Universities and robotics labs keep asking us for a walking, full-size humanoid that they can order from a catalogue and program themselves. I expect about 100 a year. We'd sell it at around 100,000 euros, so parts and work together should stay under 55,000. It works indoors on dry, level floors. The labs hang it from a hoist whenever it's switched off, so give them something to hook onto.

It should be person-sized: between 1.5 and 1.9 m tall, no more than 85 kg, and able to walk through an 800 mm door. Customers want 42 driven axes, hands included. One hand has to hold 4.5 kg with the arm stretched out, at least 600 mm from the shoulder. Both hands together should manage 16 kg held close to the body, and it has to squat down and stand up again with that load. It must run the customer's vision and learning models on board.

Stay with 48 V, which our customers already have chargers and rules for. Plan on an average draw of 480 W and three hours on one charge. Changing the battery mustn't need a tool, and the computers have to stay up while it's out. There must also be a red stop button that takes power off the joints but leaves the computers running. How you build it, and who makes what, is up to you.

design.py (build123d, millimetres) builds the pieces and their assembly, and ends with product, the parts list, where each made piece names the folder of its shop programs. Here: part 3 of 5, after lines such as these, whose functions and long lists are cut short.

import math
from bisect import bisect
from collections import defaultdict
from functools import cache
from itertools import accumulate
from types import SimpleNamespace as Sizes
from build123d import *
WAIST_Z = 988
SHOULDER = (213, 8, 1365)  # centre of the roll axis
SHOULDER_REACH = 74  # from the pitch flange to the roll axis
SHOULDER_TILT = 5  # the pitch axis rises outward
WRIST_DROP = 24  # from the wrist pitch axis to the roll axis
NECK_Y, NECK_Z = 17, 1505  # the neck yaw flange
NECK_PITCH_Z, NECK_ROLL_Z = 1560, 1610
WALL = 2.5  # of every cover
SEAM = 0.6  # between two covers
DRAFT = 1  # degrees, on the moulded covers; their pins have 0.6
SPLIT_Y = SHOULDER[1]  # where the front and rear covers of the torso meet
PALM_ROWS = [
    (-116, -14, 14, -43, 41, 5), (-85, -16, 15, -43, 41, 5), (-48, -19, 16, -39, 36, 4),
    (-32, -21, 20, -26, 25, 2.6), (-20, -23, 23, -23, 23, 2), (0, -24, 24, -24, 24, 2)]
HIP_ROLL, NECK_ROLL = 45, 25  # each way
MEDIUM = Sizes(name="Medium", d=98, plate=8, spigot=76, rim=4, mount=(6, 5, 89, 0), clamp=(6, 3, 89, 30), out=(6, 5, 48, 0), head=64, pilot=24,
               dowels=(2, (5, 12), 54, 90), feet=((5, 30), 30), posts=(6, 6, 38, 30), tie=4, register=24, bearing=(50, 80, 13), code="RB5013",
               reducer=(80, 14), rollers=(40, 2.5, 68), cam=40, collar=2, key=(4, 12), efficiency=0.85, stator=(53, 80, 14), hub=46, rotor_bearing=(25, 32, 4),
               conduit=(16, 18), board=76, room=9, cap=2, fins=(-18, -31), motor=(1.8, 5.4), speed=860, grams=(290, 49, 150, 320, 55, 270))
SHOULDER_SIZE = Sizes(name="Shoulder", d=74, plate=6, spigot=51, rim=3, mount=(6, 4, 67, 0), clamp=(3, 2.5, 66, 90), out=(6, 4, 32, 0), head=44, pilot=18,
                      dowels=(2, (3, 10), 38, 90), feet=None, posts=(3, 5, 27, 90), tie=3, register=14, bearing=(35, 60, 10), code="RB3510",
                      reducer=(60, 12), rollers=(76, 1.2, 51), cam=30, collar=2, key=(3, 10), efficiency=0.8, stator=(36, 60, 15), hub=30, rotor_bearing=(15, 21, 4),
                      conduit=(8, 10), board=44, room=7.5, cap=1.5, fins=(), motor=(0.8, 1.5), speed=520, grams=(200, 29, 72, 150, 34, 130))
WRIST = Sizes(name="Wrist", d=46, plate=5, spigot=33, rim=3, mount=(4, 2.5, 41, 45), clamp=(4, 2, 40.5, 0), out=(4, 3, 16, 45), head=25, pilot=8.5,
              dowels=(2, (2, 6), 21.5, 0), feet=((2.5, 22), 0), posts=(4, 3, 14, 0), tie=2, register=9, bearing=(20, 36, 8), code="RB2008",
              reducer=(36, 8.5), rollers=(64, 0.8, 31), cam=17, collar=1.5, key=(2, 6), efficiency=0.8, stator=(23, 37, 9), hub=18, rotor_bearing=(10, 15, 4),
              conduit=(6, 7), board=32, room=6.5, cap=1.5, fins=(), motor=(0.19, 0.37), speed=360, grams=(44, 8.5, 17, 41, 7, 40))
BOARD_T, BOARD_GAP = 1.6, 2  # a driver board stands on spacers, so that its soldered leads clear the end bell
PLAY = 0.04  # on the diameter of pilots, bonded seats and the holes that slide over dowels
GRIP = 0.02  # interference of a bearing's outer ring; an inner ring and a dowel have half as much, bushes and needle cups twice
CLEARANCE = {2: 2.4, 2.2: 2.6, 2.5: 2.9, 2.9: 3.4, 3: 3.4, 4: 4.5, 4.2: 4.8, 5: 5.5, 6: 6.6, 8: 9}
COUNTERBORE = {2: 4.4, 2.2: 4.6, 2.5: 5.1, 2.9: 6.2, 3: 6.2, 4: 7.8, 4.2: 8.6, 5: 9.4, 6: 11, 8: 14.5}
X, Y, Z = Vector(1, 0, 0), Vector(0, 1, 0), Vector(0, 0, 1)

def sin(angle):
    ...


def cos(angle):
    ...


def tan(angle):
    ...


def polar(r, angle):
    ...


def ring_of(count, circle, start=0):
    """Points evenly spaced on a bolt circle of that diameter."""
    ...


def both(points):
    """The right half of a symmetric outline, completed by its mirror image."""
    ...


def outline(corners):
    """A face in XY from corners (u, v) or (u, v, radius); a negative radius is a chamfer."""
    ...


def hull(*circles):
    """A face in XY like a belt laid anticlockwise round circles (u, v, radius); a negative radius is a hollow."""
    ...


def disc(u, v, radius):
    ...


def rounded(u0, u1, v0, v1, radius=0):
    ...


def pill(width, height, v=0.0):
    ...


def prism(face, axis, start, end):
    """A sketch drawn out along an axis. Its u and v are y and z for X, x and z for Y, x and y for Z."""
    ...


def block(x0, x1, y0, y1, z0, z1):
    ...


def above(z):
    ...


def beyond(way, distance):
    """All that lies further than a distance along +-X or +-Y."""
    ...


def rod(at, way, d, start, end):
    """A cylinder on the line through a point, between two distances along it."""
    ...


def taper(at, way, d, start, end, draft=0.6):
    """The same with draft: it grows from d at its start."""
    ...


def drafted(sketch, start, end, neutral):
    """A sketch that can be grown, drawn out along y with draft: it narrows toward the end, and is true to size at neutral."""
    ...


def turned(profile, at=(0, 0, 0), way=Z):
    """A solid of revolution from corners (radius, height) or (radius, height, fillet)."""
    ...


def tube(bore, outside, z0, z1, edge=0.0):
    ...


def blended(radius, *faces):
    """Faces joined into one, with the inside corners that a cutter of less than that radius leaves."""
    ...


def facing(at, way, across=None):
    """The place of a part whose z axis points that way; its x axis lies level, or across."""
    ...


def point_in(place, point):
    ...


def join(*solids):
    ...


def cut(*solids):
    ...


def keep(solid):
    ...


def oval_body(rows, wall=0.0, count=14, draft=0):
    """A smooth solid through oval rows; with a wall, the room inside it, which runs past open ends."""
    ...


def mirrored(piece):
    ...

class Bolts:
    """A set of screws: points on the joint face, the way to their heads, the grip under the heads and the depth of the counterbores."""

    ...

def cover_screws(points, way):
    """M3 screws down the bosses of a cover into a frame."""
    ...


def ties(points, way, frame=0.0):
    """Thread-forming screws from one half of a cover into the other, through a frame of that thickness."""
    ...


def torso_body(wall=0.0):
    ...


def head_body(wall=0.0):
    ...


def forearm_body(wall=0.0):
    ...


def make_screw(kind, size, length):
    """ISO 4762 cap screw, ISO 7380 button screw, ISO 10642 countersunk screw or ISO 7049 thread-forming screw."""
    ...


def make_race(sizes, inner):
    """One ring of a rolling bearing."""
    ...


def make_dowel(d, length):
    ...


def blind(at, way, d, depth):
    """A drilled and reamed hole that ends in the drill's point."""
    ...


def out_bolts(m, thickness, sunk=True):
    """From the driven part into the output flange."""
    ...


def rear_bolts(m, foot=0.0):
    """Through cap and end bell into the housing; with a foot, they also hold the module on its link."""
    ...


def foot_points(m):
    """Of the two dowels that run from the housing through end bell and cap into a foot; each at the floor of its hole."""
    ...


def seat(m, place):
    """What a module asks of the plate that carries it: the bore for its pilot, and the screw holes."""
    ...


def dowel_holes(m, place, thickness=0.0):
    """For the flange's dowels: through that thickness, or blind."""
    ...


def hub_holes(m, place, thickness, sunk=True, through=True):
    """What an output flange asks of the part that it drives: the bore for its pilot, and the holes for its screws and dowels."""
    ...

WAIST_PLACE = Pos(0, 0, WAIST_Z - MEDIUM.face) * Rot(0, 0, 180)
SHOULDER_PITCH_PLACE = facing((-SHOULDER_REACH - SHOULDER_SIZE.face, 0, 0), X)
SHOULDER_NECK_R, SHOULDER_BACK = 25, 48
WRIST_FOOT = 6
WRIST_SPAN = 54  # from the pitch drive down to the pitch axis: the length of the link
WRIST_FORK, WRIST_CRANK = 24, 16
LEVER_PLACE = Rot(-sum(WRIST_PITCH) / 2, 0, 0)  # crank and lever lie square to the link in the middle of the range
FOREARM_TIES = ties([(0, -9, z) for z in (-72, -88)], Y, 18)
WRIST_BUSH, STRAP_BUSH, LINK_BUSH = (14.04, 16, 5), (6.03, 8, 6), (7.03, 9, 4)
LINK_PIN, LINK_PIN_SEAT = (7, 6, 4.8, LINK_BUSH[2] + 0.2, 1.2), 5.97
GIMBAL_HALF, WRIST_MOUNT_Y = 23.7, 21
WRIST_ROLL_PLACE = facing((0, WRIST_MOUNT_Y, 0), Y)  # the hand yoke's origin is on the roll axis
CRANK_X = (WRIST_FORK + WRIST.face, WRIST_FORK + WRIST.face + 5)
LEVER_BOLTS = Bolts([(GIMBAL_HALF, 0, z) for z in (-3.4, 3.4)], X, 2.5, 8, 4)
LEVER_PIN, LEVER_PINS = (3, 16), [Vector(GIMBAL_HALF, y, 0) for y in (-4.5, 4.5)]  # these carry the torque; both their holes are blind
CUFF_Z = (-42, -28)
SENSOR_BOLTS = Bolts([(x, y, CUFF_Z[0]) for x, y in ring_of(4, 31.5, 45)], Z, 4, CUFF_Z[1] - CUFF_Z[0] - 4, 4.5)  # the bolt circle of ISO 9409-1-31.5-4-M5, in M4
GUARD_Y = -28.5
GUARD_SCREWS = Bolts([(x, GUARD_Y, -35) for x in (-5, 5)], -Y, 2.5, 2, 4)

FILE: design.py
def make_wrist_lever():
    """Its hub is the gimbal's outer journal."""
    with BuildPart() as part:
        join(prism(hull((0, 0, 7.5), (-WRIST_CRANK, 0, 6)), X, CRANK_X[0] - 0.7, CRANK_X[1]), rod((0, 0, 0), X, 14, GIMBAL_HALF, CRANK_X[0] - 0.7))
        cut(*LEVER_BOLTS.clearance(), rod((0, -WRIST_CRANK, 0), X, LINK_PIN_SEAT, 0, 50), *(blind(p, X, LEVER_PIN[0], LEVER_PIN[1] / 2 + 0.4) for p in LEVER_PINS))
    return part.part


def make_wrist_link():
    with BuildPart() as part:
        side = hull((0, 0, 6.5), (11.5, 10, -8), (11.5, WRIST_SPAN - 10, -8), (0, WRIST_SPAN, 6.5), (-11.5, WRIST_SPAN - 10, -8), (-11.5, 10, -8))
        join(prism(side, X, CRANK_X[1] + 0.1, CRANK_X[1] + 0.1 + LINK_BUSH[2]))
        cut(*(rod((0, 0, z), X, LINK_BUSH[1], 0, 50) for z in (0, WRIST_SPAN)))
    return part.part


def make_left_wrist_gimbal():
    """A ring for the roll drive with two ears on the pitch axis, which is the origin."""
    centre, rear = (0, 0, -WRIST_DROP), WRIST_MOUNT_Y + WRIST.plate
    front_view = outline(both([(GIMBAL_HALF, -WRIST_DROP - GIMBAL_HALF, GIMBAL_HALF), (GIMBAL_HALF, 7, 1)]))
    with BuildPart() as part:
        join(prism(front_view, Y, -8, rear))
        cut(rod(centre, Y, WRIST.d + 0.6, -9, WRIST_MOUNT_Y), block(-30, 30, -9, WRIST_MOUNT_Y, -60, -11), block(-12, 12, -9, WRIST_MOUNT_Y, -20, 20))
        cut(*seat(WRIST, Pos(centre) * WRIST_ROLL_PLACE), *LEVER_BOLTS.moved(LEVER_PLACE).tapped(), rod((0, 0, 0), -X, STRAP_BUSH[1], 5, 30))
        cut(*(blind(p, -X, LEVER_PIN[0], LEVER_PIN[1] / 2).moved(LEVER_PLACE) for p in LEVER_PINS))
    return part.part


def make_right_wrist_gimbal():
    return mirrored(make_left_wrist_gimbal())


def make_hand_yoke():
    """From the roll flange to the force sensor."""
    y, (low, high) = WRIST_MOUNT_Y + WRIST.face, CUFF_Z
    with BuildPart() as part:
        join(prism(blended(7.5, hull((0, 0, 24), (-9, GUARD_Y + 1, 1), (9, GUARD_Y + 1, 1)), rounded(-11, 11, 0, y + 5)), Z, low, high))
        join(prism(blended(6.5, disc(0, 0, 21), rounded(-11, 11, high, 0)), Y, y, y + 5))
        cut(*hub_holes(WRIST, WRIST_ROLL_PLACE, 5), *SENSOR_BOLTS.clearance(), *GUARD_SCREWS.tapped(), rod((0, 0, 0), Z, 20, low - 1, high + 1))
        cut(*(block(x, x + 10, -22, 22, high - 4.5, high + 1) for x in (-26, 16)))  # for the fork at full roll
    return part.part


def make_wrist_guard():
    """The front cheek of the hand yoke, over the roll drive's cap."""
    with BuildPart() as part:
        join(prism(hull((0, 0, 21), (-7, CUFF_Z[0] + 3, 3), (7, CUFF_Z[0] + 3, 3)), Y, GUARD_Y - 4.5, GUARD_Y))
        cut(rod((0, 0, 0), -Y, 2 * WRIST_CAP_R + 0.6, 3.3 - GUARD_Y, 40), *GUARD_SCREWS.clearance())
    return part.part


WRIST_CAP_R = 16


def forearm_cover(way, bosses, holes):
    with BuildPart() as part:
        join(forearm_body(), turned([(0, 20), (7, 20), (7, 46, 2), (0, 46)], (0, 10, -98), X))
        keep(beyond(way, SEAM / 2))
        cut(forearm_body(WALL).cut(*bosses), *holes)
        cut(prism(rounded(-24, 31, -200, -148, 7), Y, -50, 50), rod((4, 0, -122), Y, 22, 31, 40).cut(rod((4, 0, -122), Y, 18, 30, 41)))
    return part.part


def make_left_front_forearm_cover():
    return forearm_cover(-Y, FOREARM_TIES.pillars(), FOREARM_TIES.tapped())


def make_right_front_forearm_cover():
    return mirrored(make_left_front_forearm_cover())


def make_left_rear_forearm_cover():
    return forearm_cover(Y, FOREARM_TIES.bosses(18), FOREARM_TIES.clearance())


def make_right_rear_forearm_cover():
    return mirrored(make_left_rear_forearm_cover())


# ---------------------------------------------------------------- force sensor and hand, bought; the palm faces -x
SENSOR_T = 20
HAND_SCREWS = [Bolts([(*polar(19, angle), -5)], Vector(polar(1, angle)), 3, 2.5, 5, "Button screw") for angle in (45, 135, 225, 315)]
KNUCKLE_Z, FINGER_Y = -110, (-31.5, -11, 9.5, 30)
FINGER = Sizes(width=17, r=8, first=40, second=42)
THUMB = Sizes(width=20, r=9.5, first=46, second=36)
THUMB_AT, THUMB_OUT, THUMB_OPEN = (-16, -22, -54), 19, 42
FINGER_COUPLING = 1.15  # the second joint follows the first by a link


def make_force_sensor():
    """Origin on the robot's side; the hand slides over the spigot."""
    with BuildPart() as part:
        join(turned([(4, 0), (25, 0, -0.6), (25, -SENSOR_T, -0.6), (19, -SENSOR_T), (19, -SENSOR_T - 10, -0.5), (4, -SENSOR_T - 10)]))
        cut(*SENSOR_BOLTS.moved(Pos(0, 0, -CUFF_Z[0])).tapped(), *(hole for screws in HAND_SCREWS for hole in screws.moved(Pos(0, 0, -SENSOR_T)).tapped()))
    return part.part


def make_left_palm():  # its actuators and links stay inside
    with BuildPart() as part:
        join(oval_body(PALM_ROWS, 0, 10))
        cut(rod((0, 0, 0), Z, 38.1, -12, 1), *(hole for screws in HAND_SCREWS for hole in screws.clearance()))
        cut(*(block(-30, FINGER.r + 0.5, y - FINGER.width / 2 - 0.2, y + FINGER.width / 2 + 0.2, -130, KNUCKLE_Z + FINGER.r + 0.5) for y in FINGER_Y))
        cut(block(-40, THUMB_AT[0] + 12, -60, THUMB_AT[1] + 12, THUMB_AT[2] - 12, THUMB_AT[2] + 12))
        join(rod((0, 0, KNUCKLE_Z), Y, 3, FINGER_Y[0] - 9.5, FINGER_Y[-1] + 9.5), rod(THUMB_AT, Z, 4, -13, 13), rod((0, 0, -24), X, 12, 15, 24))
    return part.part


def make_right_palm():
    return mirrored(make_left_palm())


def phalanx(profile, width):
    solid = prism(profile, Y, -width / 2, width / 2)
    return solid.fillet(3, [edge for face in solid.faces().filter_by(Axis.Y) for edge in face.edges()])


def make_first_phalanx(size):
    """Origin at the knuckle; it hangs along -z and curls toward -x."""
    tip = size.r - 0.5
    with BuildPart() as part:
        join(phalanx(hull((0, 0, size.r), (0, -size.first, tip)), size.width))
        cut(block(-12, 12, -4.2, 4.2, -size.first - 12, tip + 0.5 - size.first), rod((0, 0, 0), Y, 3.1, -12, 12))
        if size is THUMB:
            cut(block(-12, 12, -4.2, 4.2, -size.r - 1, 12))
        join(rod((0, 0, -size.first), Y, 3, -5, 5))
    return part.part


def make_second_phalanx(size):
    r = size.r - 1
    with BuildPart() as part:
        join(phalanx(hull((0, 0, r), (-7, 6 - size.second, 6), (0, -20, r)), size.width - 1))
        cut(*(block(-15, 15, *side, -size.r - 0.2, 15) for side in ((-15, -4), (4, 15))), rod((0, 0, 0), Y, 3.1, -12, 12))
    return part.part


def make_thumb_base():
    """Swings about z; the thumb bends on its lug."""
    with BuildPart() as part:
        join(rod((0, 0, 0), Z, 17, -11.8, 11.8), prism(hull((0, 0, 7), (THUMB_OUT, 0, 7)), Y, -4, 4), rod((THUMB_OUT, 0, 0), Y, 3, -9, 9))
        cut(rod((0, 0, 0), Z, 4.1, -13, 13))
    return part.part


# ---------------------------------------------------------------- neck and head
NECK_YAW_PLACE = Pos(0, 0, -WRIST.face)  # the neck's origin is on the yaw flange
NECK_RISE, NECK_STEP = NECK_PITCH_Z - NECK_Z, NECK_ROLL_Z - NECK_PITCH_Z

NECK_MOUNT = 21
NECK_PITCH_PLACE = facing((NECK_MOUNT, 0, 0), X)  # each bracket's origin is on the axis that it turns about
NECK_ROLL_PLACE = facing((0, NECK_MOUNT, 0), Y)
NECK_FLANGE = NECK_MOUNT + WRIST.face
SLEEVE_R, NAPE_Z = 38.5, 1570
SLEEVE_SCREWS = cover_screws([(x, 27, 5) for x in (-6.5, 6.5)], Y)
HEAD_AT = Pos(0, NECK_Y, NECK_ROLL_Z)
VISOR_Z = 1629
HEAD_CAMERA = facing((0, -85, VISOR_Z - NECK_ROLL_Z), -Y)
HEAD_SCREWS = cover_screws([(0, NECK_FLANGE + 5, 16)], Y)
HEAD_TIES = ties([(x, -44, 1578) for x in (-57, 57)], Y)
HEAD_SEAM = [(60, 1730), (18, 1690, 120), (-14, 1634, 200), (-36, 1588, 120), (-72, 1538, 200), (-110, 1490)]
CAMERA = (90, 25, 25)
CAMERA_BOLTS = Bolts([(x, 0, 0) for x in (-10, 10)], -Z, 3, 5)


def make_neck_post():
    outer = NECK_MOUNT + WRIST.plate
    with BuildPart() as part:
        join(prism(hull((0, NECK_RISE, WRIST.ring_r), (-11, WRIST_FOOT, 1), (11, WRIST_FOOT, 1)), X, NECK_MOUNT, outer), block(-13.5, outer, -12, 12, 0, WRIST_FOOT))
        join(prism(outline([(12, 0), (27, 0), (27, 9), (20, 9), (17, WRIST_FOOT, 6.5), (12, WRIST_FOOT)]), X, -13.5, 12))
        cut(*seat(WRIST, Pos(0, 0, NECK_RISE) * NECK_PITCH_PLACE), *hub_holes(WRIST, NECK_YAW_PLACE, WRIST_FOOT, False), *SLEEVE_SCREWS.tapped())
    return part.part


def make_neck_bracket():
    """From the pitch flange to the ring of the roll drive."""
    rear, outer, low, high = NECK_MOUNT + WRIST.plate, NECK_FLANGE + 5, NECK_STEP - 8, NECK_STEP + 8
    with BuildPart() as part:
        join(prism(hull((0, 0, 13.5), (19, low - 6.5, -6.5), (rear, low, 0), (rear, high, 0), (8, high - 8, 8)), X, NECK_FLANGE, outer))
        join(prism(blended(6.5, disc(0, NECK_STEP, WRIST.ring_r), rounded(0, outer, low, high)), Y, NECK_MOUNT, rear))
        cut(*seat(WRIST, Pos(0, 0, NECK_STEP) * NECK_ROLL_PLACE), *hub_holes(WRIST, NECK_PITCH_PLACE, 5))
    return part.part


def make_neck_sleeve():
    """Turns with the head."""
    top = NECK_RISE + 9
    with BuildPart() as part:
        join(rod((0, 0, 0), Z, 2 * SLEEVE_R, 0, top))
        cut(rod((0, 0, 0), Z, 2 * SLEEVE_R - 4, -1, top + 1).cut(*SLEEVE_SCREWS.bosses()), *SLEEVE_SCREWS.clearance())
        keep(above(0))
        cut(prism(rounded(-20, 20, top - 23.5, top + 9, 8), X, 20, 45))
    return part.part


def make_head_frame():
    """An arch from the roll flange over the drive to the camera."""
    y, front = NECK_FLANGE, HEAD_CAMERA.position.Y
    with BuildPart() as part:
        join(prism(outline([(y, -13), (y + 5, -13), (y + 5, 43, 8), (front, 43, 8), (front, 8), (front + 5, 8), (front + 5, 38, 5.5), (y, 38, 5.5)]), X, -14, 14))
        cut(*hub_holes(WRIST, NECK_ROLL_PLACE, 5, False), *HEAD_SCREWS.tapped(5.5), *CAMERA_BOLTS.moved(HEAD_CAMERA).clearance())
    return part.part


def make_depth_camera():
    """Origin in the middle of its back; it looks along +z."""
    width, height, depth = CAMERA
    with BuildPart() as part:
        join(prism(pill(width, height), Z, 0, depth))
        cut(*(rod((x, 0, 0), Z, d, depth - 1, depth) for x, d in ((-30, 11), (-8, 7), (8, 9), (30, 11))), *CAMERA_BOLTS.tapped())
    return part.part


def nape():
    """The opening for the neck, with room under the chin for a full nod. The jaw is cut back for the full roll about an axis this high"""
    sleeve = rod((0, 0, 0), Z, 2 * SLEEVE_R + 2, -130, -40)
    jaws = [sleeve.moved(HEAD_AT * Rot(0, angle, 0)) for angle in (NECK_ROLL, -NECK_ROLL)]
    return [prism(rounded(-47, 47, 1480, NAPE_Z, 8), Y, -52, 120), prism(rounded(-38, 38, -75, -40, 16), Z, 1480, 1508), *jaws]


def face_side(gap):
    """All that lies ahead of the seam between the two shells."""
    return prism(outline([(y + gap, *rest) for y, *rest in HEAD_SEAM] + [(-150, 1490), (-150, 1730)]), X, -100, 100)


def make_face_shell():
    with BuildPart() as part:
        join(head_body())
        cut(block(-100, 100, -150, 120, 1480, 1725).cut(face_side(0), block(-46.4, 46.4, -140, -40, 1470, 1560)))
        cut(head_body(WALL).cut(*HEAD_TIES.pillars()), *nape(), prism(pill(CAMERA[0] - 2, CAMERA[1] - 2, VISOR_Z), Y, -130, -80), *HEAD_TIES.tapped())
    return part.part


def make_head_shell():
    """Its boss ends in a saddle, which keeps it square on the frame."""
    screws = HEAD_SCREWS.moved(HEAD_AT)
    saddle = block(-17.5, 17.5, -4, 3, -4, 4).cut(block(-14.2, 14.2, -5, 0, -5, 5)).translate(screws.points[0])
    with BuildPart() as part:
        join(head_body())
        cut(face_side(SEAM), block(-47, 47, -140, -40, 1470, 1560))
        cut(head_body(WALL).cut(*HEAD_TIES.bosses(), *screws.bosses(), saddle), *nape(), *HEAD_TIES.clearance(), *screws.clearance())
    return part.part


# ---------------------------------------------------------------- torso frame
PLATE = 8
FLOOR_Z, DECK_Z = 1089, 1245  # their upper faces
BAY_X, BAY_Y = 102, 86
CHEST_Y = (SHOULDER[1] - 50, SHOULDER[1] + 50)  # inner faces of the two chest plates
TOP_Z = 1424
SHOULDER_FRAME = Pos(SHOULDER) * Rot(0, -SHOULDER_TILT, 0)
COLUMN_BOLTS = Bolts([(x, y, FLOOR_Z - PLATE) for x, y in ring_of(6, 92)], Z, 5, 2.5, 6, bite=1.4)
SIDE_X = BAY_X + PLATE / 2
FLOOR_BOLTS = Bolts([(s * SIDE_X, y, FLOOR_Z) for s in (1, -1) for y in (-68, 68)], -Z, 5, PLATE)
DECK_BOLTS = Bolts([(SIDE_X, y, DECK_Z - PLATE) for y in (-76, 76)], Z, 5, PLATE)
CHEST_BOLTS = Bolts([(x, y, DECK_Z) for y in (CHEST_Y[0] - PLATE / 2, CHEST_Y[1] + PLATE / 2) for x in (-85, 0, 85)], -Z, 4, PLATE)
MOUNT_BOLTS = [Bolts([(-SHOULDER_REACH - 19, way.Y * 50, z) for z in (-30, 30)], way, 5, PLATE) for way in (-Y, Y)]
TOP_BOLTS = [Bolts([(x, y, TOP_Z - 6) for x in (-28, 28)], way, 4, PLATE) for y, way in zip(CHEST_Y, (-Y, Y))]
PANEL_T = 3
PANEL_BOLTS = Bolts([(s * SIDE_X, -BAY_Y, z) for s in (1, -1) for z in (1116, 1210)], -Y, 4, PANEL_T)
BATTERY = (203, 184, 143)
BATTERY_BACK = BATTERY[1] - BAY_Y + 2
# The latch: a quarter turn of the knob swings a bar into slots of floor and deck. Its origin is on the pack's back, and y points out.
LATCH_Z, LATCH_R = 1163, 48
LATCH_AT = Pos(0, BATTERY_BACK, LATCH_Z)
LATCH_BAR, LATCH_PAD = (160, 16, 5), 0.5  # the bar turns on a pad of the pack
LATCH_SLOT_Y, TONGUE = BATTERY_BACK + LATCH_PAD + LATCH_BAR[2] + 0.2, (56, 112)
WELL_FLOOR, KNOB_FACE = (6, 9), 26
PIVOT = (10, 16, 8, 13)  # ISO 7379: the shoulder and its length, the thread and its length
LATCH_SPRING = Sizes(bore=10.5, d=21, thick=0.3, free=3, room=1.6, drawn=1.9)  # a bowed washer under the screw's head brakes the knob with 35 N
PIVOT_WASHER_Y = LATCH_PAD + PIVOT[1] - LATCH_SPRING.room
BAIL_R, BAIL_T, BAIL_PIN, BAIL_SEAT = (38, 47.5), 8, (3, 18), 2.95
BAIL_Y, LATCH_CAP_R = KNOB_FACE - BAIL_T / 2, 21
DOOR_BOSS = 12  # the bar ends its quarter turn on these
DOOR_BOLTS = Bolts([(s * x, 0, s * z) for s in (1, -1) for x, z in ((-(LATCH_BAR[1] + DOOR_BOSS) / 2, 32), (-32, (LATCH_BAR[1] + DOOR_BOSS) / 2))], Y, 4, 5, 4.5).moved(LATCH_AT)
SOCKET_AT = (82, -BAY_Y, 1163)
SOCKET_BOLTS = Bolts([(SOCKET_AT[0], -BAY_Y, SOCKET_AT[2] + z) for z in (-15, 15)], -Y, 3, PANEL_T)
RESERVE_BOLTS = Bolts([(-79, y, FLOOR_Z - PLATE) for y in (-45, 45)], Z, 4, 3.5, 5)
CONTACTOR_BOLTS = Bolts([(79, y, FLOOR_Z - PLATE) for y in (-22, 22)], Z, 4, 3.5, 5)
BELLY_WAY = Vector(0, -sin(41.5), -cos(41.5))
BELLY_CAMERA = facing((0, -77, 1046), BELLY_WAY)
WEDGE_SCREWS = Bolts([(0, y, FLOOR_Z - PLATE) for y in (-80, -66)], Z, 2.9, 5, 3.5, "Tapping screw", 2.2)
BACK_CAMERA = facing((0, 98, 1259), Y)
BACK_CAMERA_BOLTS = Bolts([(x, 93, DECK_Z) for x in (-22, 22)], -Z, 2.9, PLATE, 0, "Tapping screw", 2.2)
POWER_BOARD = (120, 100)
POWER_BOARD_PLACE = facing((0, -BAY_Y - PANEL_T - 5, 1180), -Y)
POWER_BOARD_HOLES = [(s * (POWER_BOARD[0] / 2 - 5), t * (POWER_BOARD[1] / 2 - 5)) for s in (1, -1) for t in (1, -1)]
POWER_LEADS = [(53, -19, 4.4), (53, -10, 4.4), (53, -0.5, 4.4)]  # x, y, hole: contactor twice, pack minus
# Its plugs all lie flat, along its edges: the middle of each, and the way that its lead leaves.
POWER_PLUGS = {"left leg": (41, -Y), "right leg": (-41, -Y), "waist": (-16, -Y), "left arm": (34, Y), "right arm": (-34, Y), "AI modules": (-9, Y), "motion computer": (-20, Y),
               "pack": (12.5, X), "chopper": (29.5, X), "to reserve": (-15.5, -X), "from reserve": (-0.5, -X), "converter": (14.5, -X), "24 V": (29.5, -X)}
SIGNAL_PLUGS = {"panel": (2, -44), "coil": (22, -44), "watchdog": (3, 43), "neck": (17, 43)}  # the small ones stand upright
POWER_BOARD_BOLTS = Bolts([(x, y, -5) for x, y in POWER_BOARD_HOLES], Z, 3, 5 + BOARD_T, bite=1)
# Cased units: width, height, depth, number of fins; each stands on z = 0 between two screwed ears.
MOTION_COMPUTER, AI_MODULE, SIDE_UNIT, SPEAKER = (104, 112, 44, 9), (96, 87, 38, 9), (84, 36, 16, 7), (50, 28, 20, 0)
MOTION_PLACE = facing((0, CHEST_Y[0], 1325), Y)
AI_PLACES = [facing((0, CHEST_Y[0] - PLATE, 1305), -Y), facing((0, CHEST_Y[1], 1362), -Y)]
CHOPPER_PLACE, CONVERTER_PLACE = (facing((s * (BAY_X + PLATE), 0, 1150), X * s, Z) for s in (1, -1))
SPEAKER_PLACE = facing((0, CHEST_Y[1] + PLATE, 1350), Y)
GRILLE_Z = 1333
# Two fans draw from the grille and blow, under the rear AI module, up between its fins and the motion computer's; a third sits on the front module.
FAN = (50, 15)
FAN_PLACES = [facing((x, CHEST_Y[1] + PLATE, 1293), Y) for x in (-26, 26)]
FAN_BOLTS = Bolts([(20, 20, 0), (-20, -20, 0)], Z, 3, FAN[1])
FIN_FAN_PLACE = Pos(0, 0, AI_MODULE[2])
EYE_AT = [(s * 98, CHEST_Y[1] + PLATE, 1392) for s in (1, -1)]
EYE_POST = 34
EYE_BOLTS = Bolts(EYE_AT, -Y, 8, PLATE, bite=1.2)
BACK_SCREWS = cover_screws([(x, CHEST_Y[1] + PLATE, z) for x, z in ((-107, 1265), (107, 1265), (-104, 1369), (104, 1369), (0, 1403))], Y)
MIC_Z, EYE_Z = 1381, 1411
BIB_SCREWS = cover_screws([(x, CHEST_Y[0] - PLATE, MIC_Z) for x in (-50, 50)], -Y)  # at the ends of the microphone bar
BAND_SCREWS = [cover_screws([(x, way.Y * 77, FLOOR_Z - PLATE) for x in (-80, 80)], -Z) for way in (-Y, Y)]
ARMHOLE_SCREWS = cover_screws([(BAY_X + 10, SHOULDER[1] + y, DECK_Z - PLATE / 2) for y in (-18, 18)], X)
TORSO_TIES = [Bolts([(s * x, y, z) for s in (1, -1)], Y, 4.2, grip, 170, "Tapping screw", 2) for x, y, z, grip in ((133, -50, 1200, 28), (100, -22, 1428, 16))]
TIE_DEPTHS = (30, 23)  # of the cored holes for those screws: down to the wall
COWL_TIES = ties([(x, SPLIT_Y - SEAM / 2, 1466) for x in (-36, 36)], Y)
BAND_TIES = ties([(x, SPLIT_Y - SEAM / 2, z) for x, z in both([(52, 1003), (124, 1060)])], Y)
STOP_AT, STRIP_Z = (0, 123, 1064), 1065
STOP_PLATE_Y = (114.5, 117.5)
STOP_SCREWS = Bolts([(x, STOP_PLATE_Y[1], STOP_AT[2]) for x in (-62, 62)], Y, 3, 3, 4, "Button screw", 1)
SERVICE_PANEL = facing((0, 106.8, 1033), Vector(0, -BELLY_WAY.Y, BELLY_WAY.Z)) * Pos(0, 0, -3)  # the floor of a recess in the belly's rear slope
SERVICE_DEVICES = {"Main switch": -46, "Start button": -22, "Charge socket": 22, "Service port": 46}


def ear_bolts(unit, place=Pos()):
    return Bolts([(s * (unit[0] / 2 + 4.5), 0, 0) for s in (1, -1)], Z, 3, 3).moved(place)


def make_waist_column():
    top, m = FLOOR_Z - PLATE, MEDIUM
    with BuildPart() as part:
        join(turned([(m.pilot / 2, WAIST_Z, -0.5), (34, WAIST_Z, -0.5), (34, top - 8, 2), (55, top - 8, -0.5), (55, top, -0.5), (30, top, -0.5), (30, WAIST_Z + 8), (m.pilot / 2, WAIST_Z + 8, -0.5)]))
        cut(*out_bolts(m, 8, False).moved(WAIST_PLACE).clearance(), *dowel_holes(m, WAIST_PLACE, 8), *COLUMN_BOLTS.tapped(8.5), rod((0, 0, 1042), Y, 24, -40, 0))
    return part.part


def make_floor():
    """Its tongue takes the lower end of the latch bar."""
    rear = [(BAY_X + 10, BAY_Y + 4, 8), (TONGUE[0], BAY_Y + 4, 6.5), (*TONGUE, 8)]
    with BuildPart() as part:
        join(prism(outline(both([(BAY_X + 10, -BAY_Y - PANEL_T, 8), *rear])), Z, FLOOR_Z - PLATE, FLOOR_Z))
        cut(rod((0, 0, 0), Z, 60, 0, FLOOR_Z), prism(rounded(-55, 55, 62, 80, 7), Z, 0, FLOOR_Z), prism(pill(92, 14, LATCH_SLOT_Y - 7), Z, 0, FLOOR_Z))
        cut(*(hole for bolts in (COLUMN_BOLTS, FLOOR_BOLTS, RESERVE_BOLTS, CONTACTOR_BOLTS, WEDGE_SCREWS) for hole in bolts.clearance()))
        cut(*(hole for screws in BAND_SCREWS for hole in screws.tapped(PLATE + 0.5)))
    return part.part


def make_bay_side():
    """Drawn as the left one."""
    top = DECK_Z - PLATE
    with BuildPart() as part:
        join(block(BAY_X, BAY_X + PLATE, -BAY_Y, BAY_Y, FLOOR_Z, top))
        cut(*(prism(rounded(y, y + 55, FLOOR_Z + 22, top - 22, 12), X, 0, 200) for y in (-63, 8)))
        cut(*FLOOR_BOLTS.tapped(), *DECK_BOLTS.tapped(), *PANEL_BOLTS.tapped(), *ear_bolts(SIDE_UNIT, CHOPPER_PLACE).tapped(PLATE + 0.5))
    return part.part


def make_front_panel():
    with BuildPart() as part:
        join(prism(rounded(-BAY_X - 9, BAY_X + 9, FLOOR_Z + 1, DECK_Z - PLATE - 1, 4), Y, -BAY_Y - PANEL_T, -BAY_Y))
        cut(*PANEL_BOLTS.clearance(), *SOCKET_BOLTS.clearance(), rod(SOCKET_AT, Y, 17, -5, 1))
        cut(*POWER_BOARD_BOLTS.moved(POWER_BOARD_PLACE).tapped(4))
    return part.part


def make_deck():
    with BuildPart() as part:
        join(prism(outline(both([(BAY_X + 10, -BAY_Y - PANEL_T, 8), (BAY_X + 10, BAY_Y, 8), (TONGUE[0], BAY_Y, 7), (*TONGUE, 8)])), Z, DECK_Z - PLATE, DECK_Z))
        cut(prism(pill(80, 6, LATCH_SLOT_Y - 3), Z, 0, DECK_Z))  # for the latch bar
        cut(*(prism(rounded(x, x + 78, -30, 46, 12), Z, 0, DECK_Z) for x in (-86, 8)), *(prism(rounded(x, x + 40, -78, -60, 7), Z, 0, DECK_Z) for x in (-90, 50)))
        cut(*DECK_BOLTS.clearance(), *DECK_BOLTS.moved(Rot(0, 0, 180)).clearance(), *CHEST_BOLTS.clearance(), *BACK_CAMERA_BOLTS.clearance())
        cut(*(hole for turn in (Pos(), Pos(0, 2 * SHOULDER[1], 0) * Rot(0, 0, 180)) for hole in ARMHOLE_SCREWS.moved(turn).tapped()))
    return part.part


def chest_plate(k, y0, holes):
    mount = [hole.moved(SHOULDER_FRAME) for hole in MOUNT_BOLTS[k].clearance()]
    with BuildPart() as part:
        join(prism(outline(both([(BAY_X + 10, DECK_Z), (130, 1320, 20), (124, 1402, 8), (50, 1408, 20), (40, TOP_Z, 4)])), Y, y0, y0 + PLATE))
        cut(*(prism(rounded(x, x + 28, 1275, 1355, 10), Y, y0, y0 + PLATE) for x in (-96, 68)))
        cut(*mount, *(hole.mirror(Plane.YZ) for hole in mount), *TOP_BOLTS[k].clearance(), *CHEST_BOLTS.tapped(), *holes)
    return part.part


def make_front_chest_plate():
    y = CHEST_Y[0] - PLATE
    units = ear_bolts(MOTION_COMPUTER, MOTION_PLACE).tapped(9) + ear_bolts(AI_MODULE, AI_PLACES[0]).tapped(9)
    return chest_plate(0, y, [prism(rounded(-38, 38, 1278, 1366, 12), Y, y, y + PLATE), *units, *BIB_SCREWS.tapped(9)])


def make_rear_chest_plate():
    fans = [hole for place in FAN_PLACES for hole in (rod((0, 0, 0), Z, 46, -9, 1).moved(place), *FAN_BOLTS.moved(place).tapped(9))]
    return chest_plate(1, CHEST_Y[1], [*fans, *ear_bolts(AI_MODULE, AI_PLACES[1]).tapped(9), *ear_bolts(SPEAKER, SPEAKER_PLACE).tapped(9), *BACK_SCREWS.tapped(9), *EYE_BOLTS.clearance()])


def make_shoulder_mount():
    """Between the chest plates, in the shoulder's frame."""
    m, face = SHOULDER_SIZE, SHOULDER_PITCH_PLACE.position.X
    with BuildPart() as part:
        join(prism(rounded(-50, 50, -41, 41, 4), X, face - 18, face - 5), rod((0, 0, 0), X, 81, face - 5, face + m.plate))
        cut(rod((0, 0, 0), X, m.d + 0.6, face - 19, face), *seat(m, SHOULDER_PITCH_PLACE), *(hole for bolts in MOUNT_BOLTS for hole in bolts.tapped()))
    return part.part


NECK_SEAT = Pos(0, NECK_Y, NECK_Z) * NECK_YAW_PLACE


def make_neck_base():
    top = NECK_Z - WRIST.face + WRIST.rear_z - WRIST.cap
    screws = rear_bolts(WRIST, WRIST_FOOT).moved(NECK_SEAT)
    with BuildPart() as part:
        join(prism(rounded(-36, 36, *CHEST_Y, 3), Z, TOP_Z - 12, TOP_Z), rod((0, NECK_Y, 0), Z, 50, TOP_Z, top))
        cut(rod((0, NECK_Y, 0), Z, 24, 1400, top), *screws.rods(CLEARANCE[2.5], 0, 30), *screws.rods(COUNTERBORE[2.5], screws.grip, 80))
        cut(*(hole for bolts in TOP_BOLTS for hole in bolts.tapped()), *(blind((x, NECK_Y + y, top), -Z, WRIST.feet[0][0] + PLAY, 5) for x, y, _ in foot_points(WRIST)))
    return part.part


def make_eye_post():
    """Takes a lifting eye on one end, and a screw from the chest plate on the other."""
    with BuildPart() as part:
        join(turned([(4, 0), (13, 0, -0.5), (13, EYE_POST, -1), (4, EYE_POST)]))
    return part.part


def make_eye_bolt():
    """A lifting point whose ring swivels toward the pull, M8; origin under its base."""
    with BuildPart() as part:
        join(turned([(0, -13), (4, -13, -0.8), (4, 0), (12, 0, -0.5), (12, 9, -1), (0, 9)]), Solid.make_torus(13, 4, Plane((0, 0, 23.5), z_dir=X)))
    return part.part


def make_belly_wedge():
    """Hangs the lower camera from the floor."""
    low, high = (point_in(BELLY_CAMERA, (0, v, 0)) for v in (-11, 11))
    screws = CAMERA_BOLTS.moved(BELLY_CAMERA)
    with BuildPart() as part:
        join(prism(outline([(low.Y, low.Z), (-58, low.Z + 12), (-58, FLOOR_Z - PLATE), (high.Y, FLOOR_Z - PLATE), (high.Y, high.Z)]), X, -16, 16))
        cut(*screws.clearance(), *screws.rods(COUNTERBORE[3], screws.grip, 60), *WEDGE_SCREWS.tapped())
    return part.part


def make_camera_stand():
    """Stands the rear camera on the deck."""
    y = BACK_CAMERA.position.Y
    with BuildPart() as part:
        join(block(-27, 27, y - 5, y, DECK_Z, DECK_Z + 24), *(block(x - 5, x + 5, y - 10, y - 5, DECK_Z, DECK_Z + 12) for x in (-22, 22)))
        cut(*CAMERA_BOLTS.moved(BACK_CAMERA).clearance(), *BACK_CAMERA_BOLTS.tapped())
    return part.part


def make_power_board():
    with BuildPart() as part:
        join(prism(rounded(-POWER_BOARD[0] / 2, POWER_BOARD[0] / 2, -POWER_BOARD[1] / 2, POWER_BOARD[1] / 2, 3), Z, 0, BOARD_T))
        cut(*(rod((x, y, 0), Z, 3.2, -1, 3) for x, y in POWER_BOARD_HOLES), *(rod((x, y, 0), Z, d, -1, 3) for x, y, d in POWER_LEADS))
    return part.part


# ---------------------------------------------------------------- bought units of the torso
def make_cased_unit(unit):
    width, height, depth, fins = unit
    with BuildPart() as part:
        join(prism(rounded(-width / 2, width / 2, -height / 2, height / 2, 3), Z, 0, depth), prism(pill(width + 18, 12), Z, 0, 3))
        pitch = (width - 8) / max(fins, 1)
        for k in range(fins):
            x = (k - (fins - 1) / 2) * pitch
            cut(block(x - 0.35 * pitch, x + 0.35 * pitch, -height, height, 0.65 * depth, depth))
        cut(*ear_bolts(unit).clearance())
    return part.part


def make_ai_module():
    """Two bosses between its fins take a fan."""
    screws = FAN_BOLTS.moved(FIN_FAN_PLACE)
    with BuildPart() as part:
        join(make_cased_unit(AI_MODULE), *screws.rods(6, -AI_MODULE[2] / 2, 0))
        cut(*screws.tapped())
    return part.part


def make_fan():
    size, depth = FAN
    with BuildPart() as part:
        join(prism(rounded(-size / 2, size / 2, -size / 2, size / 2, 4), Z, 0, depth))
        cut(rod((0, 0, 0), Z, size - 3, -1, depth + 1), *FAN_BOLTS.clearance())
        join(rod((0, 0, 0), Z, 22, 0, depth - 1), *(block(9, size / 2 - 1, -1, 1, 0, 11).rotate(Axis.Z, 360 * k / 7) for k in range(7)))
    return part.part


def make_battery():
    """Slides in from behind onto its socket. It carries the door and the latch."""
    width, _, height = BATTERY
    x, _, z = SOCKET_AT
    with BuildPart() as part:
        join(prism(rounded(-width / 2, width / 2, 2 - BAY_Y, BATTERY_BACK, 8), Z, FLOOR_Z, FLOOR_Z + height), rod(LATCH_AT.position, Y, 24, 0, LATCH_PAD))
        cut(block(x - 9.2, x + 9.2, -BAY_Y, 12 - BAY_Y, z - 21.2, z + 21.2), *DOOR_BOLTS.tapped(), *pivot_thread().tapped())
    return part.part


def pivot_thread():
    return Bolts([LATCH_AT.position + Y * LATCH_PAD], Y, PIVOT[2], 0, bite=PIVOT[3] / PIVOT[2])


def make_battery_socket():
    x, y, z = SOCKET_AT
    with BuildPart() as part:
        join(prism(rounded(x - 9, x + 9, z - 21, z + 21, 3), Y, y, y + 12))
        cut(*SOCKET_BOLTS.tapped())
    return part.part


def make_reserve_battery():
    """With its charger and changeover; it hangs on a pad, clear of the waist column's flange."""
    top = FLOOR_Z - PLATE
    with BuildPart() as part:
        join(prism(rounded(-106, -36, -67, 67, 4), Z, top - 46, top - 8.5), prism(rounded(-103, -57, -63, 63, 4), Z, top - 8.5, top))
        cut(*RESERVE_BOLTS.tapped())
    return part.part


def make_contactor():
    top = FLOOR_Z - PLATE
    with BuildPart() as part:
        join(prism(rounded(61, 97, -28, 28, 8), Z, top - 10, top), rod((79, 0, 0), Z, 34, top - 34, top - 10), *(rod((x, 0, 0), Z, 8, top - 43, top - 34) for x in (70, 88)))
        cut(*CONTACTOR_BOLTS.tapped())
    return part.part


def make_stop_button():
    """For a 22.3 hole (IEC 60947-5-1); origin on the panel's face."""
    with BuildPart() as part:
        join(turned([(0, -36), (10.5, -36), (10.5, -12), (11, -12), (11, 0), (14, 0), (14, 2), (9, 2), (9, 6), (15, 6), (15, 12, 3), (0, 13)]))
    return part.part


def make_stop_plate():
    """Behind the band: it takes a blow on the stop button."""
    with BuildPart() as part:
        join(prism(hull((-62, STOP_AT[2], 5), (0, STOP_AT[2] + 0.01, 15), (62, STOP_AT[2], 5), (0, STOP_AT[2], 15)), Y, *STOP_PLATE_Y))
        cut(rod(STOP_AT, Y, 22.3, -20, 0), *STOP_SCREWS.tapped(4))
    return part.part


def make_panel_device(head, high):
    """A switch or socket for a 16.2 hole (IEC 60947-5-1); origin on the panel's face. A button stands above its bezel, a socket lies below."""
    with BuildPart() as part:
        join(turned([(0, -20), (7.5, -20), (7.5, -9), (8, -9), (8, 0), (9.5, 0), (9.5, 2, -0.6), (head / 2, 2), (head / 2, high), (0, high)]))
    return part.part


def make_light_strip():
    with BuildPart() as part:
        join(prism(pill(70, 5), Z, -4, 0), prism(pill(78, 11), Z, -6, -4))
    return part.part


def make_slab(width, height, depth):
    """A small bought module that is bonded behind the bib."""
    with BuildPart() as part:
        join(prism(rounded(-width / 2, width / 2, -height / 2, height / 2, 1.5), Z, 0, depth))
    return part.part


# ---------------------------------------------------------------- torso covers
BAND_Z, COWL_Z, DOOR_X, DOOR_TOP = 1087, 1452, 117, 1240
MIC_PAD_Y, EYE_PAD_Y, STRIP_Y = -88, -66, -122.6


def band_room(gap):
    """The dark band, which rises to a tab on each side. Its edge falls away from the split, for draft."""
    edge = [(-160, BAND_Z), (-92, BAND_Z, 60), (-34, 1106, 24), (-22, 1151, 13), (SPLIT_Y, 1151), (36, 1151, 13), (44, 1102, 14), (80, BAND_Z, 30), (160, BAND_Z)]
    edge = [(y + (y - SPLIT_Y and math.copysign(gap, y - SPLIT_Y)), z + gap + (125 - abs(y - SPLIT_Y)) * tan(DRAFT), *rest) for y, z, *rest in edge]
    return prism(outline(edge + [(160, 900), (-160, 900)]), X, -200, 200)


def bib_room(gap):
    def sketch(more):
        return outline(both([(75 + gap + more, 1277 - gap - more, 48 + gap + more), (80 + gap + more, 1385, 300), (94 + gap + more, 1470), (94 + gap + more, 1520)]))

    return drafted(sketch, SPLIT_Y + 5 * gap - SEAM / 2, -200, -100)


def armhole_room(gap):
    return prism(hull((SPLIT_Y, 1370, 60 + gap), (SPLIT_Y, 1272, 52 + gap)), X, 110, 200)


def door_room(gap):
    return drafted(lambda more: rounded(-DOOR_X - gap - more, DOOR_X + gap + more, BAND_Z - 20, DOOR_TOP + gap + more, 8), 60, 200, 110)


def cowl_room(gap):
    """Its lower edge rises from the split, for draft."""
    y, z, top = SPLIT_Y + SEAM / 2 - gap, COWL_Z - gap, NECK_Z - 1.5 + gap
    return prism(outline([(y, z), (y + 150, z + 150 * tan(DRAFT)), (y + 150, top), (y, top)]), X, -150, 150)


def armholes():
    return [armhole_room(SEAM), armhole_room(SEAM).mirror(Plane.YZ)]


def chest_hollows():
    """All that the mould's core takes from the torso's body."""
    pillars = [taper(p, -Y, 7.4, 0, 90) for screws in TORSO_TIES for p in screws.points]
    pilots = [taper(p, -Y, 3.4, -1, depth, -0.5) for screws, depth in zip(TORSO_TIES, TIE_DEPTHS) for p in screws.points]
    return [[beyond(Y, SPLIT_Y - SEAM / 2)], [band_room(SEAM), bib_room(SEAM), *armholes()], [torso_body(WALL).cut(*pillars)], pilots]


def make_chest_shell():
    with BuildPart() as part:
        join(torso_body())
        for hollows in chest_hollows():
            cut(*hollows)
    return part.part


def make_bib():
    """Runs up into the front of the neck; it has the microphone bar and a small camera."""
    pads = [prism(pill(88, 14, MIC_Z), Y, -150, MIC_PAD_Y), rod((0, 0, EYE_Z), Y, 18, -150, EYE_PAD_Y)]
    pads.append(prism(pill(130, 29, MIC_Z), Y, -150, -60).cut(torso_body(2 * WALL)))
    marks = [prism(pill(124, 23, MIC_Z), Y, -150, -60).cut(prism(pill(114, 13, MIC_Z), Y, -151, -59)), rod((0, 0, EYE_Z), Y, 14, -150, -60)]
    with BuildPart() as part:
        join(torso_body())
        keep(bib_room(0))
        cut(torso_body(WALL).cut(*pads, *BIB_SCREWS.bosses(), *COWL_TIES.pillars()), *(mark.cut(torso_body(3)) for mark in marks), above(NECK_Z - 1.5))
        cut(*(rod((x, 0, MIC_Z), Y, 2, -150, -80) for x in (-33, -11, 11, 33)), rod((0, 0, EYE_Z), Y, 7, -150, -60), *BIB_SCREWS.clearance(), *COWL_TIES.tapped())
    return part.part


def make_neck_cowl():
    with BuildPart() as part:
        join(torso_body())
        keep(cowl_room(0))
        cut(torso_body(WALL).cut(*COWL_TIES.bosses()), *COWL_TIES.clearance())
    return part.part


def grille():
    """Upright slots that fill two oval rings."""
    def height(x, width, high):
        return high * max(1 - abs(x / width) ** 2.6, 0) ** (1 / 2.6)

    slots = []
    for x in range(-50, 51, 5):
        for outer, inner in (((56, 40), (44, 30)), ((42, 27), (30, 16))):
            low, high = max(height(x, *inner), 1.5), height(x, *outer)
            slots += [block(x - 1.2, x + 1.2, 110, 130, GRILLE_Z + a, GRILLE_Z + b) for a, b in ((low, high), (-high, -low)) if high - low > 3]
    return slots


@cache
def back_body():
    """With the raised bezel round the rear camera."""
    z = BACK_CAMERA.position.Z
    rims = [pill(CAMERA[0] + wider, CAMERA[1] + higher, z).outer_wire().moved(Location(Plane.XZ)).translate(Y * y) for wider, higher, y in ((36, 11, 125), (17, 6, 131))]
    return torso_body().fuse(Solid.make_loft(rims, ruled=True))


def back_hollows():
    """All that the mould's core takes from the torso's body."""
    sets = (*TORSO_TIES, BACK_SCREWS)
    bosses = [boss for screws in sets for boss in screws.moulded_bosses()]
    dots = [rod((x, 0, z - 8 * (x / 60) ** 2), Y, 3, 55, 96) for z, reach in ((1446, 51), (1440, 57), (1434, 63)) for x in range(-reach, reach + 1, 6)]
    windows = [*grille(), *dots, prism(pill(CAMERA[0] + 12, CAMERA[1] + 1, BACK_CAMERA.position.Z), Y, 100, 150), *(taper(p, -Y, 27.4, -60, 0, DRAFT) for p in EYE_AT)]
    windows += [taper(p, Y, CLEARANCE[screws.size] + screws.grip / 50, -0.5, screws.grip + 0.5, -0.55) for screws in sets for p in screws.points]
    return [[beyond(-Y, -SPLIT_Y - SEAM / 2).cut(*bosses)], [band_room(SEAM), cowl_room(SEAM), *armholes()], [door_room(SEAM)], [torso_body(WALL).cut(*bosses)], windows]


def back_wells():
    return [well for screws in (*TORSO_TIES, BACK_SCREWS) for well in screws.wells()]


def make_back_shell():
    with BuildPart() as part:
        join(back_body())
        for hollows in back_hollows():
            cut(*hollows)
        cut(*back_wells())
    return part.part


def make_battery_door():
    """Screwed to the pack through the floor of its round well, which has a raised rim."""
    centre, (low, high), r = LATCH_AT.position, WELL_FLOOR, LATCH_R + 1
    with BuildPart() as part:
        join(torso_body(), turned([(0, 23), (r + 9, 23), (r + 3, 29.5, 2), (0, 29.5)], centre, Y))
        keep(door_room(0).cut(band_room(SEAM)))
        cut(torso_body(WALL).cut(rod(centre, Y, 2 * (r + WALL), low, 50), *DOOR_BOLTS.rods(DOOR_BOSS, 0, high)))
        cut(rod(centre, Y, 2 * r, high, 50), rod(centre, Y, 26, 0, 50), *DOOR_BOLTS.clearance())
    return part.part


def make_latch_bar():
    """Drawn locked, upright; origin on the pack's back."""
    length, width, thick = LATCH_BAR
    with BuildPart() as part:
        join(prism(hull((0, (width - length) / 2, width / 2), (0, (length - width) / 2, width / 2)), Y, LATCH_PAD, LATCH_PAD + thick))
        cut(rod((0, 0, 0), Y, PIVOT[0] + 0.2, 0, 10))
    return part.part


def bail_room(gap):
    """The lower half of the knob's rim, with round ends on the hinge."""
    side = hull((BAIL_Y, 0, BAIL_T / 2 + gap), (BAIL_Y, -60, BAIL_T / 2 + gap))
    return prism(side, X, -60, 60).cut(rod((0, 0, 0), Y, 2 * (BAIL_R[0] - gap), 0, 40))


def make_battery_grip():
    """The latch's knob. Its hub is slotted for the bar; the bail folds into its rim, over a notch for a finger."""
    r, face, back, half = LATCH_R, KNOB_FACE, WELL_FLOOR[1] + 0.4, LATCH_BAR[1] / 2 + 0.1
    with BuildPart() as part:
        join(turned([(0, LATCH_PAD + 0.3), (12.5, LATCH_PAD + 0.3), (12.5, back), (r, back), (r, face, 1), (BAIL_R[0], face), (BAIL_R[0], face - 1.5), (BAIL_R[0] - 1.2, face - 1.5),
                     (BAIL_R[0] - 1.2, face), (31, face, 1), (30, face - 2), (28, face - 2), (27, face, 1), (LATCH_CAP_R + 0.3, face), (LATCH_CAP_R + 0.3, face - 1.5), (0, face - 1.5)], way=Y))
        cut(bail_room(0.2), block(-60, 60, BAIL_Y, 40, -60, BAIL_T / 2 + 0.2).cut(rod((0, 0, 0), Y, 2 * BAIL_R[0] - 0.4, 0, 50)), rod((0, 0, -BAIL_R[0]), Y, 15, 12, 40))
        cut(block(-half, half, 0, LATCH_PAD + LATCH_BAR[2], -20, 20), rod((0, 0, 0), Y, PIVOT[0] + 0.3, 0, 40), rod((0, 0, 0), Y, LATCH_SPRING.d + 1, PIVOT_WASHER_Y, 40))
        cut(*(rod((0, BAIL_Y, 0), X * s, BAIL_SEAT, BAIL_R[1] - BAIL_PIN[1] - 0.5, 60) for s in (1, -1)))
    return part.part


def make_battery_bail():
    """Folds out of the knob: the handle that turns the latch, draws the pack and carries it."""
    with BuildPart() as part:
        join(bail_room(0))
        keep(rod((0, 0, 0), Y, 2 * BAIL_R[1], 0, 40))
        cut(rod((0, BAIL_Y, 0), X, BAIL_PIN[0] + 0.25, -60, 60))
    return part.part


def make_latch_washer():
    """Drawn a little into the knob's floor, at z = 0, and into the screw's head."""
    s, r = LATCH_SPRING, LATCH_SPRING.d / 2 + 0.1
    low = (s.room - s.drawn) / 2
    under, over = (Edge.make_three_point_arc((-r, z), (0, z + s.drawn - s.thick), (r, z)) for z in (low, low + s.thick))
    with BuildPart() as part:
        join(prism(Face(Wire([under, over, *(Edge.make_line(under @ t, over @ t) for t in (0, 1))])), Y, -r, r))
        keep(tube(s.bore, s.d, -1, s.free))
    return part.part


def make_pivot_screw():
    """Origin where the shoulder meets the thread."""
    d, length, thread, deep = PIVOT
    with BuildPart() as part:
        join(turned([(0, -deep), (thread / 2, -deep, -0.8), (thread / 2, 0), (d / 2, 0), (d / 2, length), (8, length), (8, length + 7, -0.6), (0, length + 7)]))
        cut(prism(outline(ring_of(6, 5 / cos(30))), Z, length + 3, length + 7))
    return part.part


def band(way, screws, pads, holes):
    vents = [block(x, x + 32, SPLIT_Y + way.Y * y - 1, SPLIT_Y + way.Y * y + 1, 1010, 1036) for x in (-116, 84) for y in range(4, 30, 5)]
    with BuildPart() as part:
        join(torso_body())
        keep(band_room(0) & beyond(way, way.Y * SPLIT_Y + SEAM / 2))
        cut(torso_body(WALL).cut(*screws.bosses(), *pads), rod((0, 0, 0), Z, 70, 980, 1000), *screws.clearance(), *vents, *holes)
    return part.part


def make_front_band():
    window = prism(pill(CAMERA[0] + 4, CAMERA[1] + 1), Z, 0, 60).moved(BELLY_CAMERA)
    strip = [prism(pill(70.4, 5.4, STRIP_Z), Y, -140, -100)]
    return band(-Y, BAND_SCREWS[0], [prism(pill(82, 13, STRIP_Z), Y, -140, STRIP_Y + 4), *BAND_TIES.pillars()], [window, *strip, *BAND_TIES.tapped()])

def make_rear_band():
    """With the stop button, and under it the service panel and a row of slots."""
    slots = [block(u - 1, u + 1, 60, 120, 1003, 1015) for u in range(-36, 37, 6)]
    pads = [rod(STOP_AT, Y, 34, STOP_PLATE_Y[1] - STOP_AT[1], 10), *STOP_SCREWS.bosses(), *BAND_TIES.bosses(), prism(pill(125, 29), Z, -WALL, 5).moved(SERVICE_PANEL)]
    panel = [prism(pill(120, 24), Z, 0, 10), *(rod((x, 0, 0), Z, 16.2, -5, 1) for x in SERVICE_DEVICES.values())]
    holes = [rod(STOP_AT, Y, 22.3, -10, 10), rod(STOP_AT, Y, 30, -0.5, 10), *STOP_SCREWS.clearance(), *BAND_TIES.clearance(), *(hole.moved(SERVICE_PANEL) for hole in panel)]
    return band(Y, BAND_SCREWS[1], pads, holes + slots)


def make_left_armhole_panel():
    """Ribbed, with slots for the cooling air."""
    slots = [block(100, 200, SPLIT_Y + y - 1.2, SPLIT_Y + y + 1.2, 1272 - math.sqrt(44 ** 2 - y ** 2) + 22 * (abs(abs(y) - 18) < 8), 1318) for y in range(-39, 40, 6)]
    with BuildPart() as part:
        join(torso_body())
        keep(armhole_room(0))
        cut(torso_body(WALL).cut(*ARMHOLE_SCREWS.bosses()), *ARMHOLE_SCREWS.clearance(), *slots)
        cut(rod((0, 0, 0), X, 2 * SHOULDER_NECK_R + 3, -90, 0).moved(SHOULDER_FRAME))
    return part.part


def make_right_armhole_panel():
    return mirrored(make_left_armhole_panel())


# ---------------------------------------------------------------- the pieces
# The steel is bought quenched and tempered.
AL, AL_6061, SHEET, STEEL, STAINLESS = "aluminium 7075-T6", "aluminium 6061-T6", "aluminium 5052-H32", "alloy steel 42CrMo4", "stainless steel 303"
WHITE, GREY, DARK, BLACK, GLOSS = "#e4e3e8 paint", "#b9b8bf paint", "#47474b paint", "#232325 paint", "#0e0e10 paint"
CLEAR_ANODISED, DARK_ANODISED = "aluminium", "#2f2f32 anodised aluminium"
MAKERS, PIECES = {}, {}


def made(name, material, finish, maker, *sizes, folder=None):
    MAKERS[name] = maker, sizes
    PIECES[name] = {"folder": folder or name.lower().replace(" ", "_"), "material": material, "finish": finish}


def bought(name, order_as, maker, *sizes, **facts):
    MAKERS[name] = maker, sizes
    PIECES[name] = {"bought": order_as, **facts}


def bought_bearing(name, order_as, sizes, grams):
    bought(f"{name} inner ring", order_as, make_race, sizes, True, material="steel", finish="steel", grams=round(0.4 * grams, 1))
    bought(f"{name} outer ring", order_as, make_race, sizes, False, material="steel", finish="steel", grams=round(0.6 * grams, 1))


def handed(name, material, finish, left, right):
    made(f"Left {name}", material, finish, left)
    made(f"Right {name}", material, finish, right)


def screw_name(bolts):
    size = f"{bolts.size:g}x{bolts.length:g}"
    name = f"{bolts.kind} {size}" if bolts.kind == "Tapping screw" else f"{bolts.kind} M{size}"
    standard = {"Cap screw": "ISO4762 M", "Button screw": "ISO7380 M", "Countersunk screw": "ISO10642 M", "Tapping screw": "TAPPING "}[bolts.kind]
    bought(name, standard + size, make_screw, bolts.kind, bolts.size, bolts.length, finish="blackened steel")
    return name


def dowel_name(d, length):
    """Drawn with the oversize of m6."""
    bought(name := f"Dowel {d:g}x{length}", f"hardened and ground pin ISO 8734, {d:g} m6 x {length}", make_dowel, d + GRIP / 2, length, material="steel", finish="steel")
    return name


def family(m):
    """Two module sizes share each set of rotor bearings, encoders and boards, but the wrist size has its own."""
    return {76: "Leg", 44: "Arm", 32: "Wrist"}[m.board]
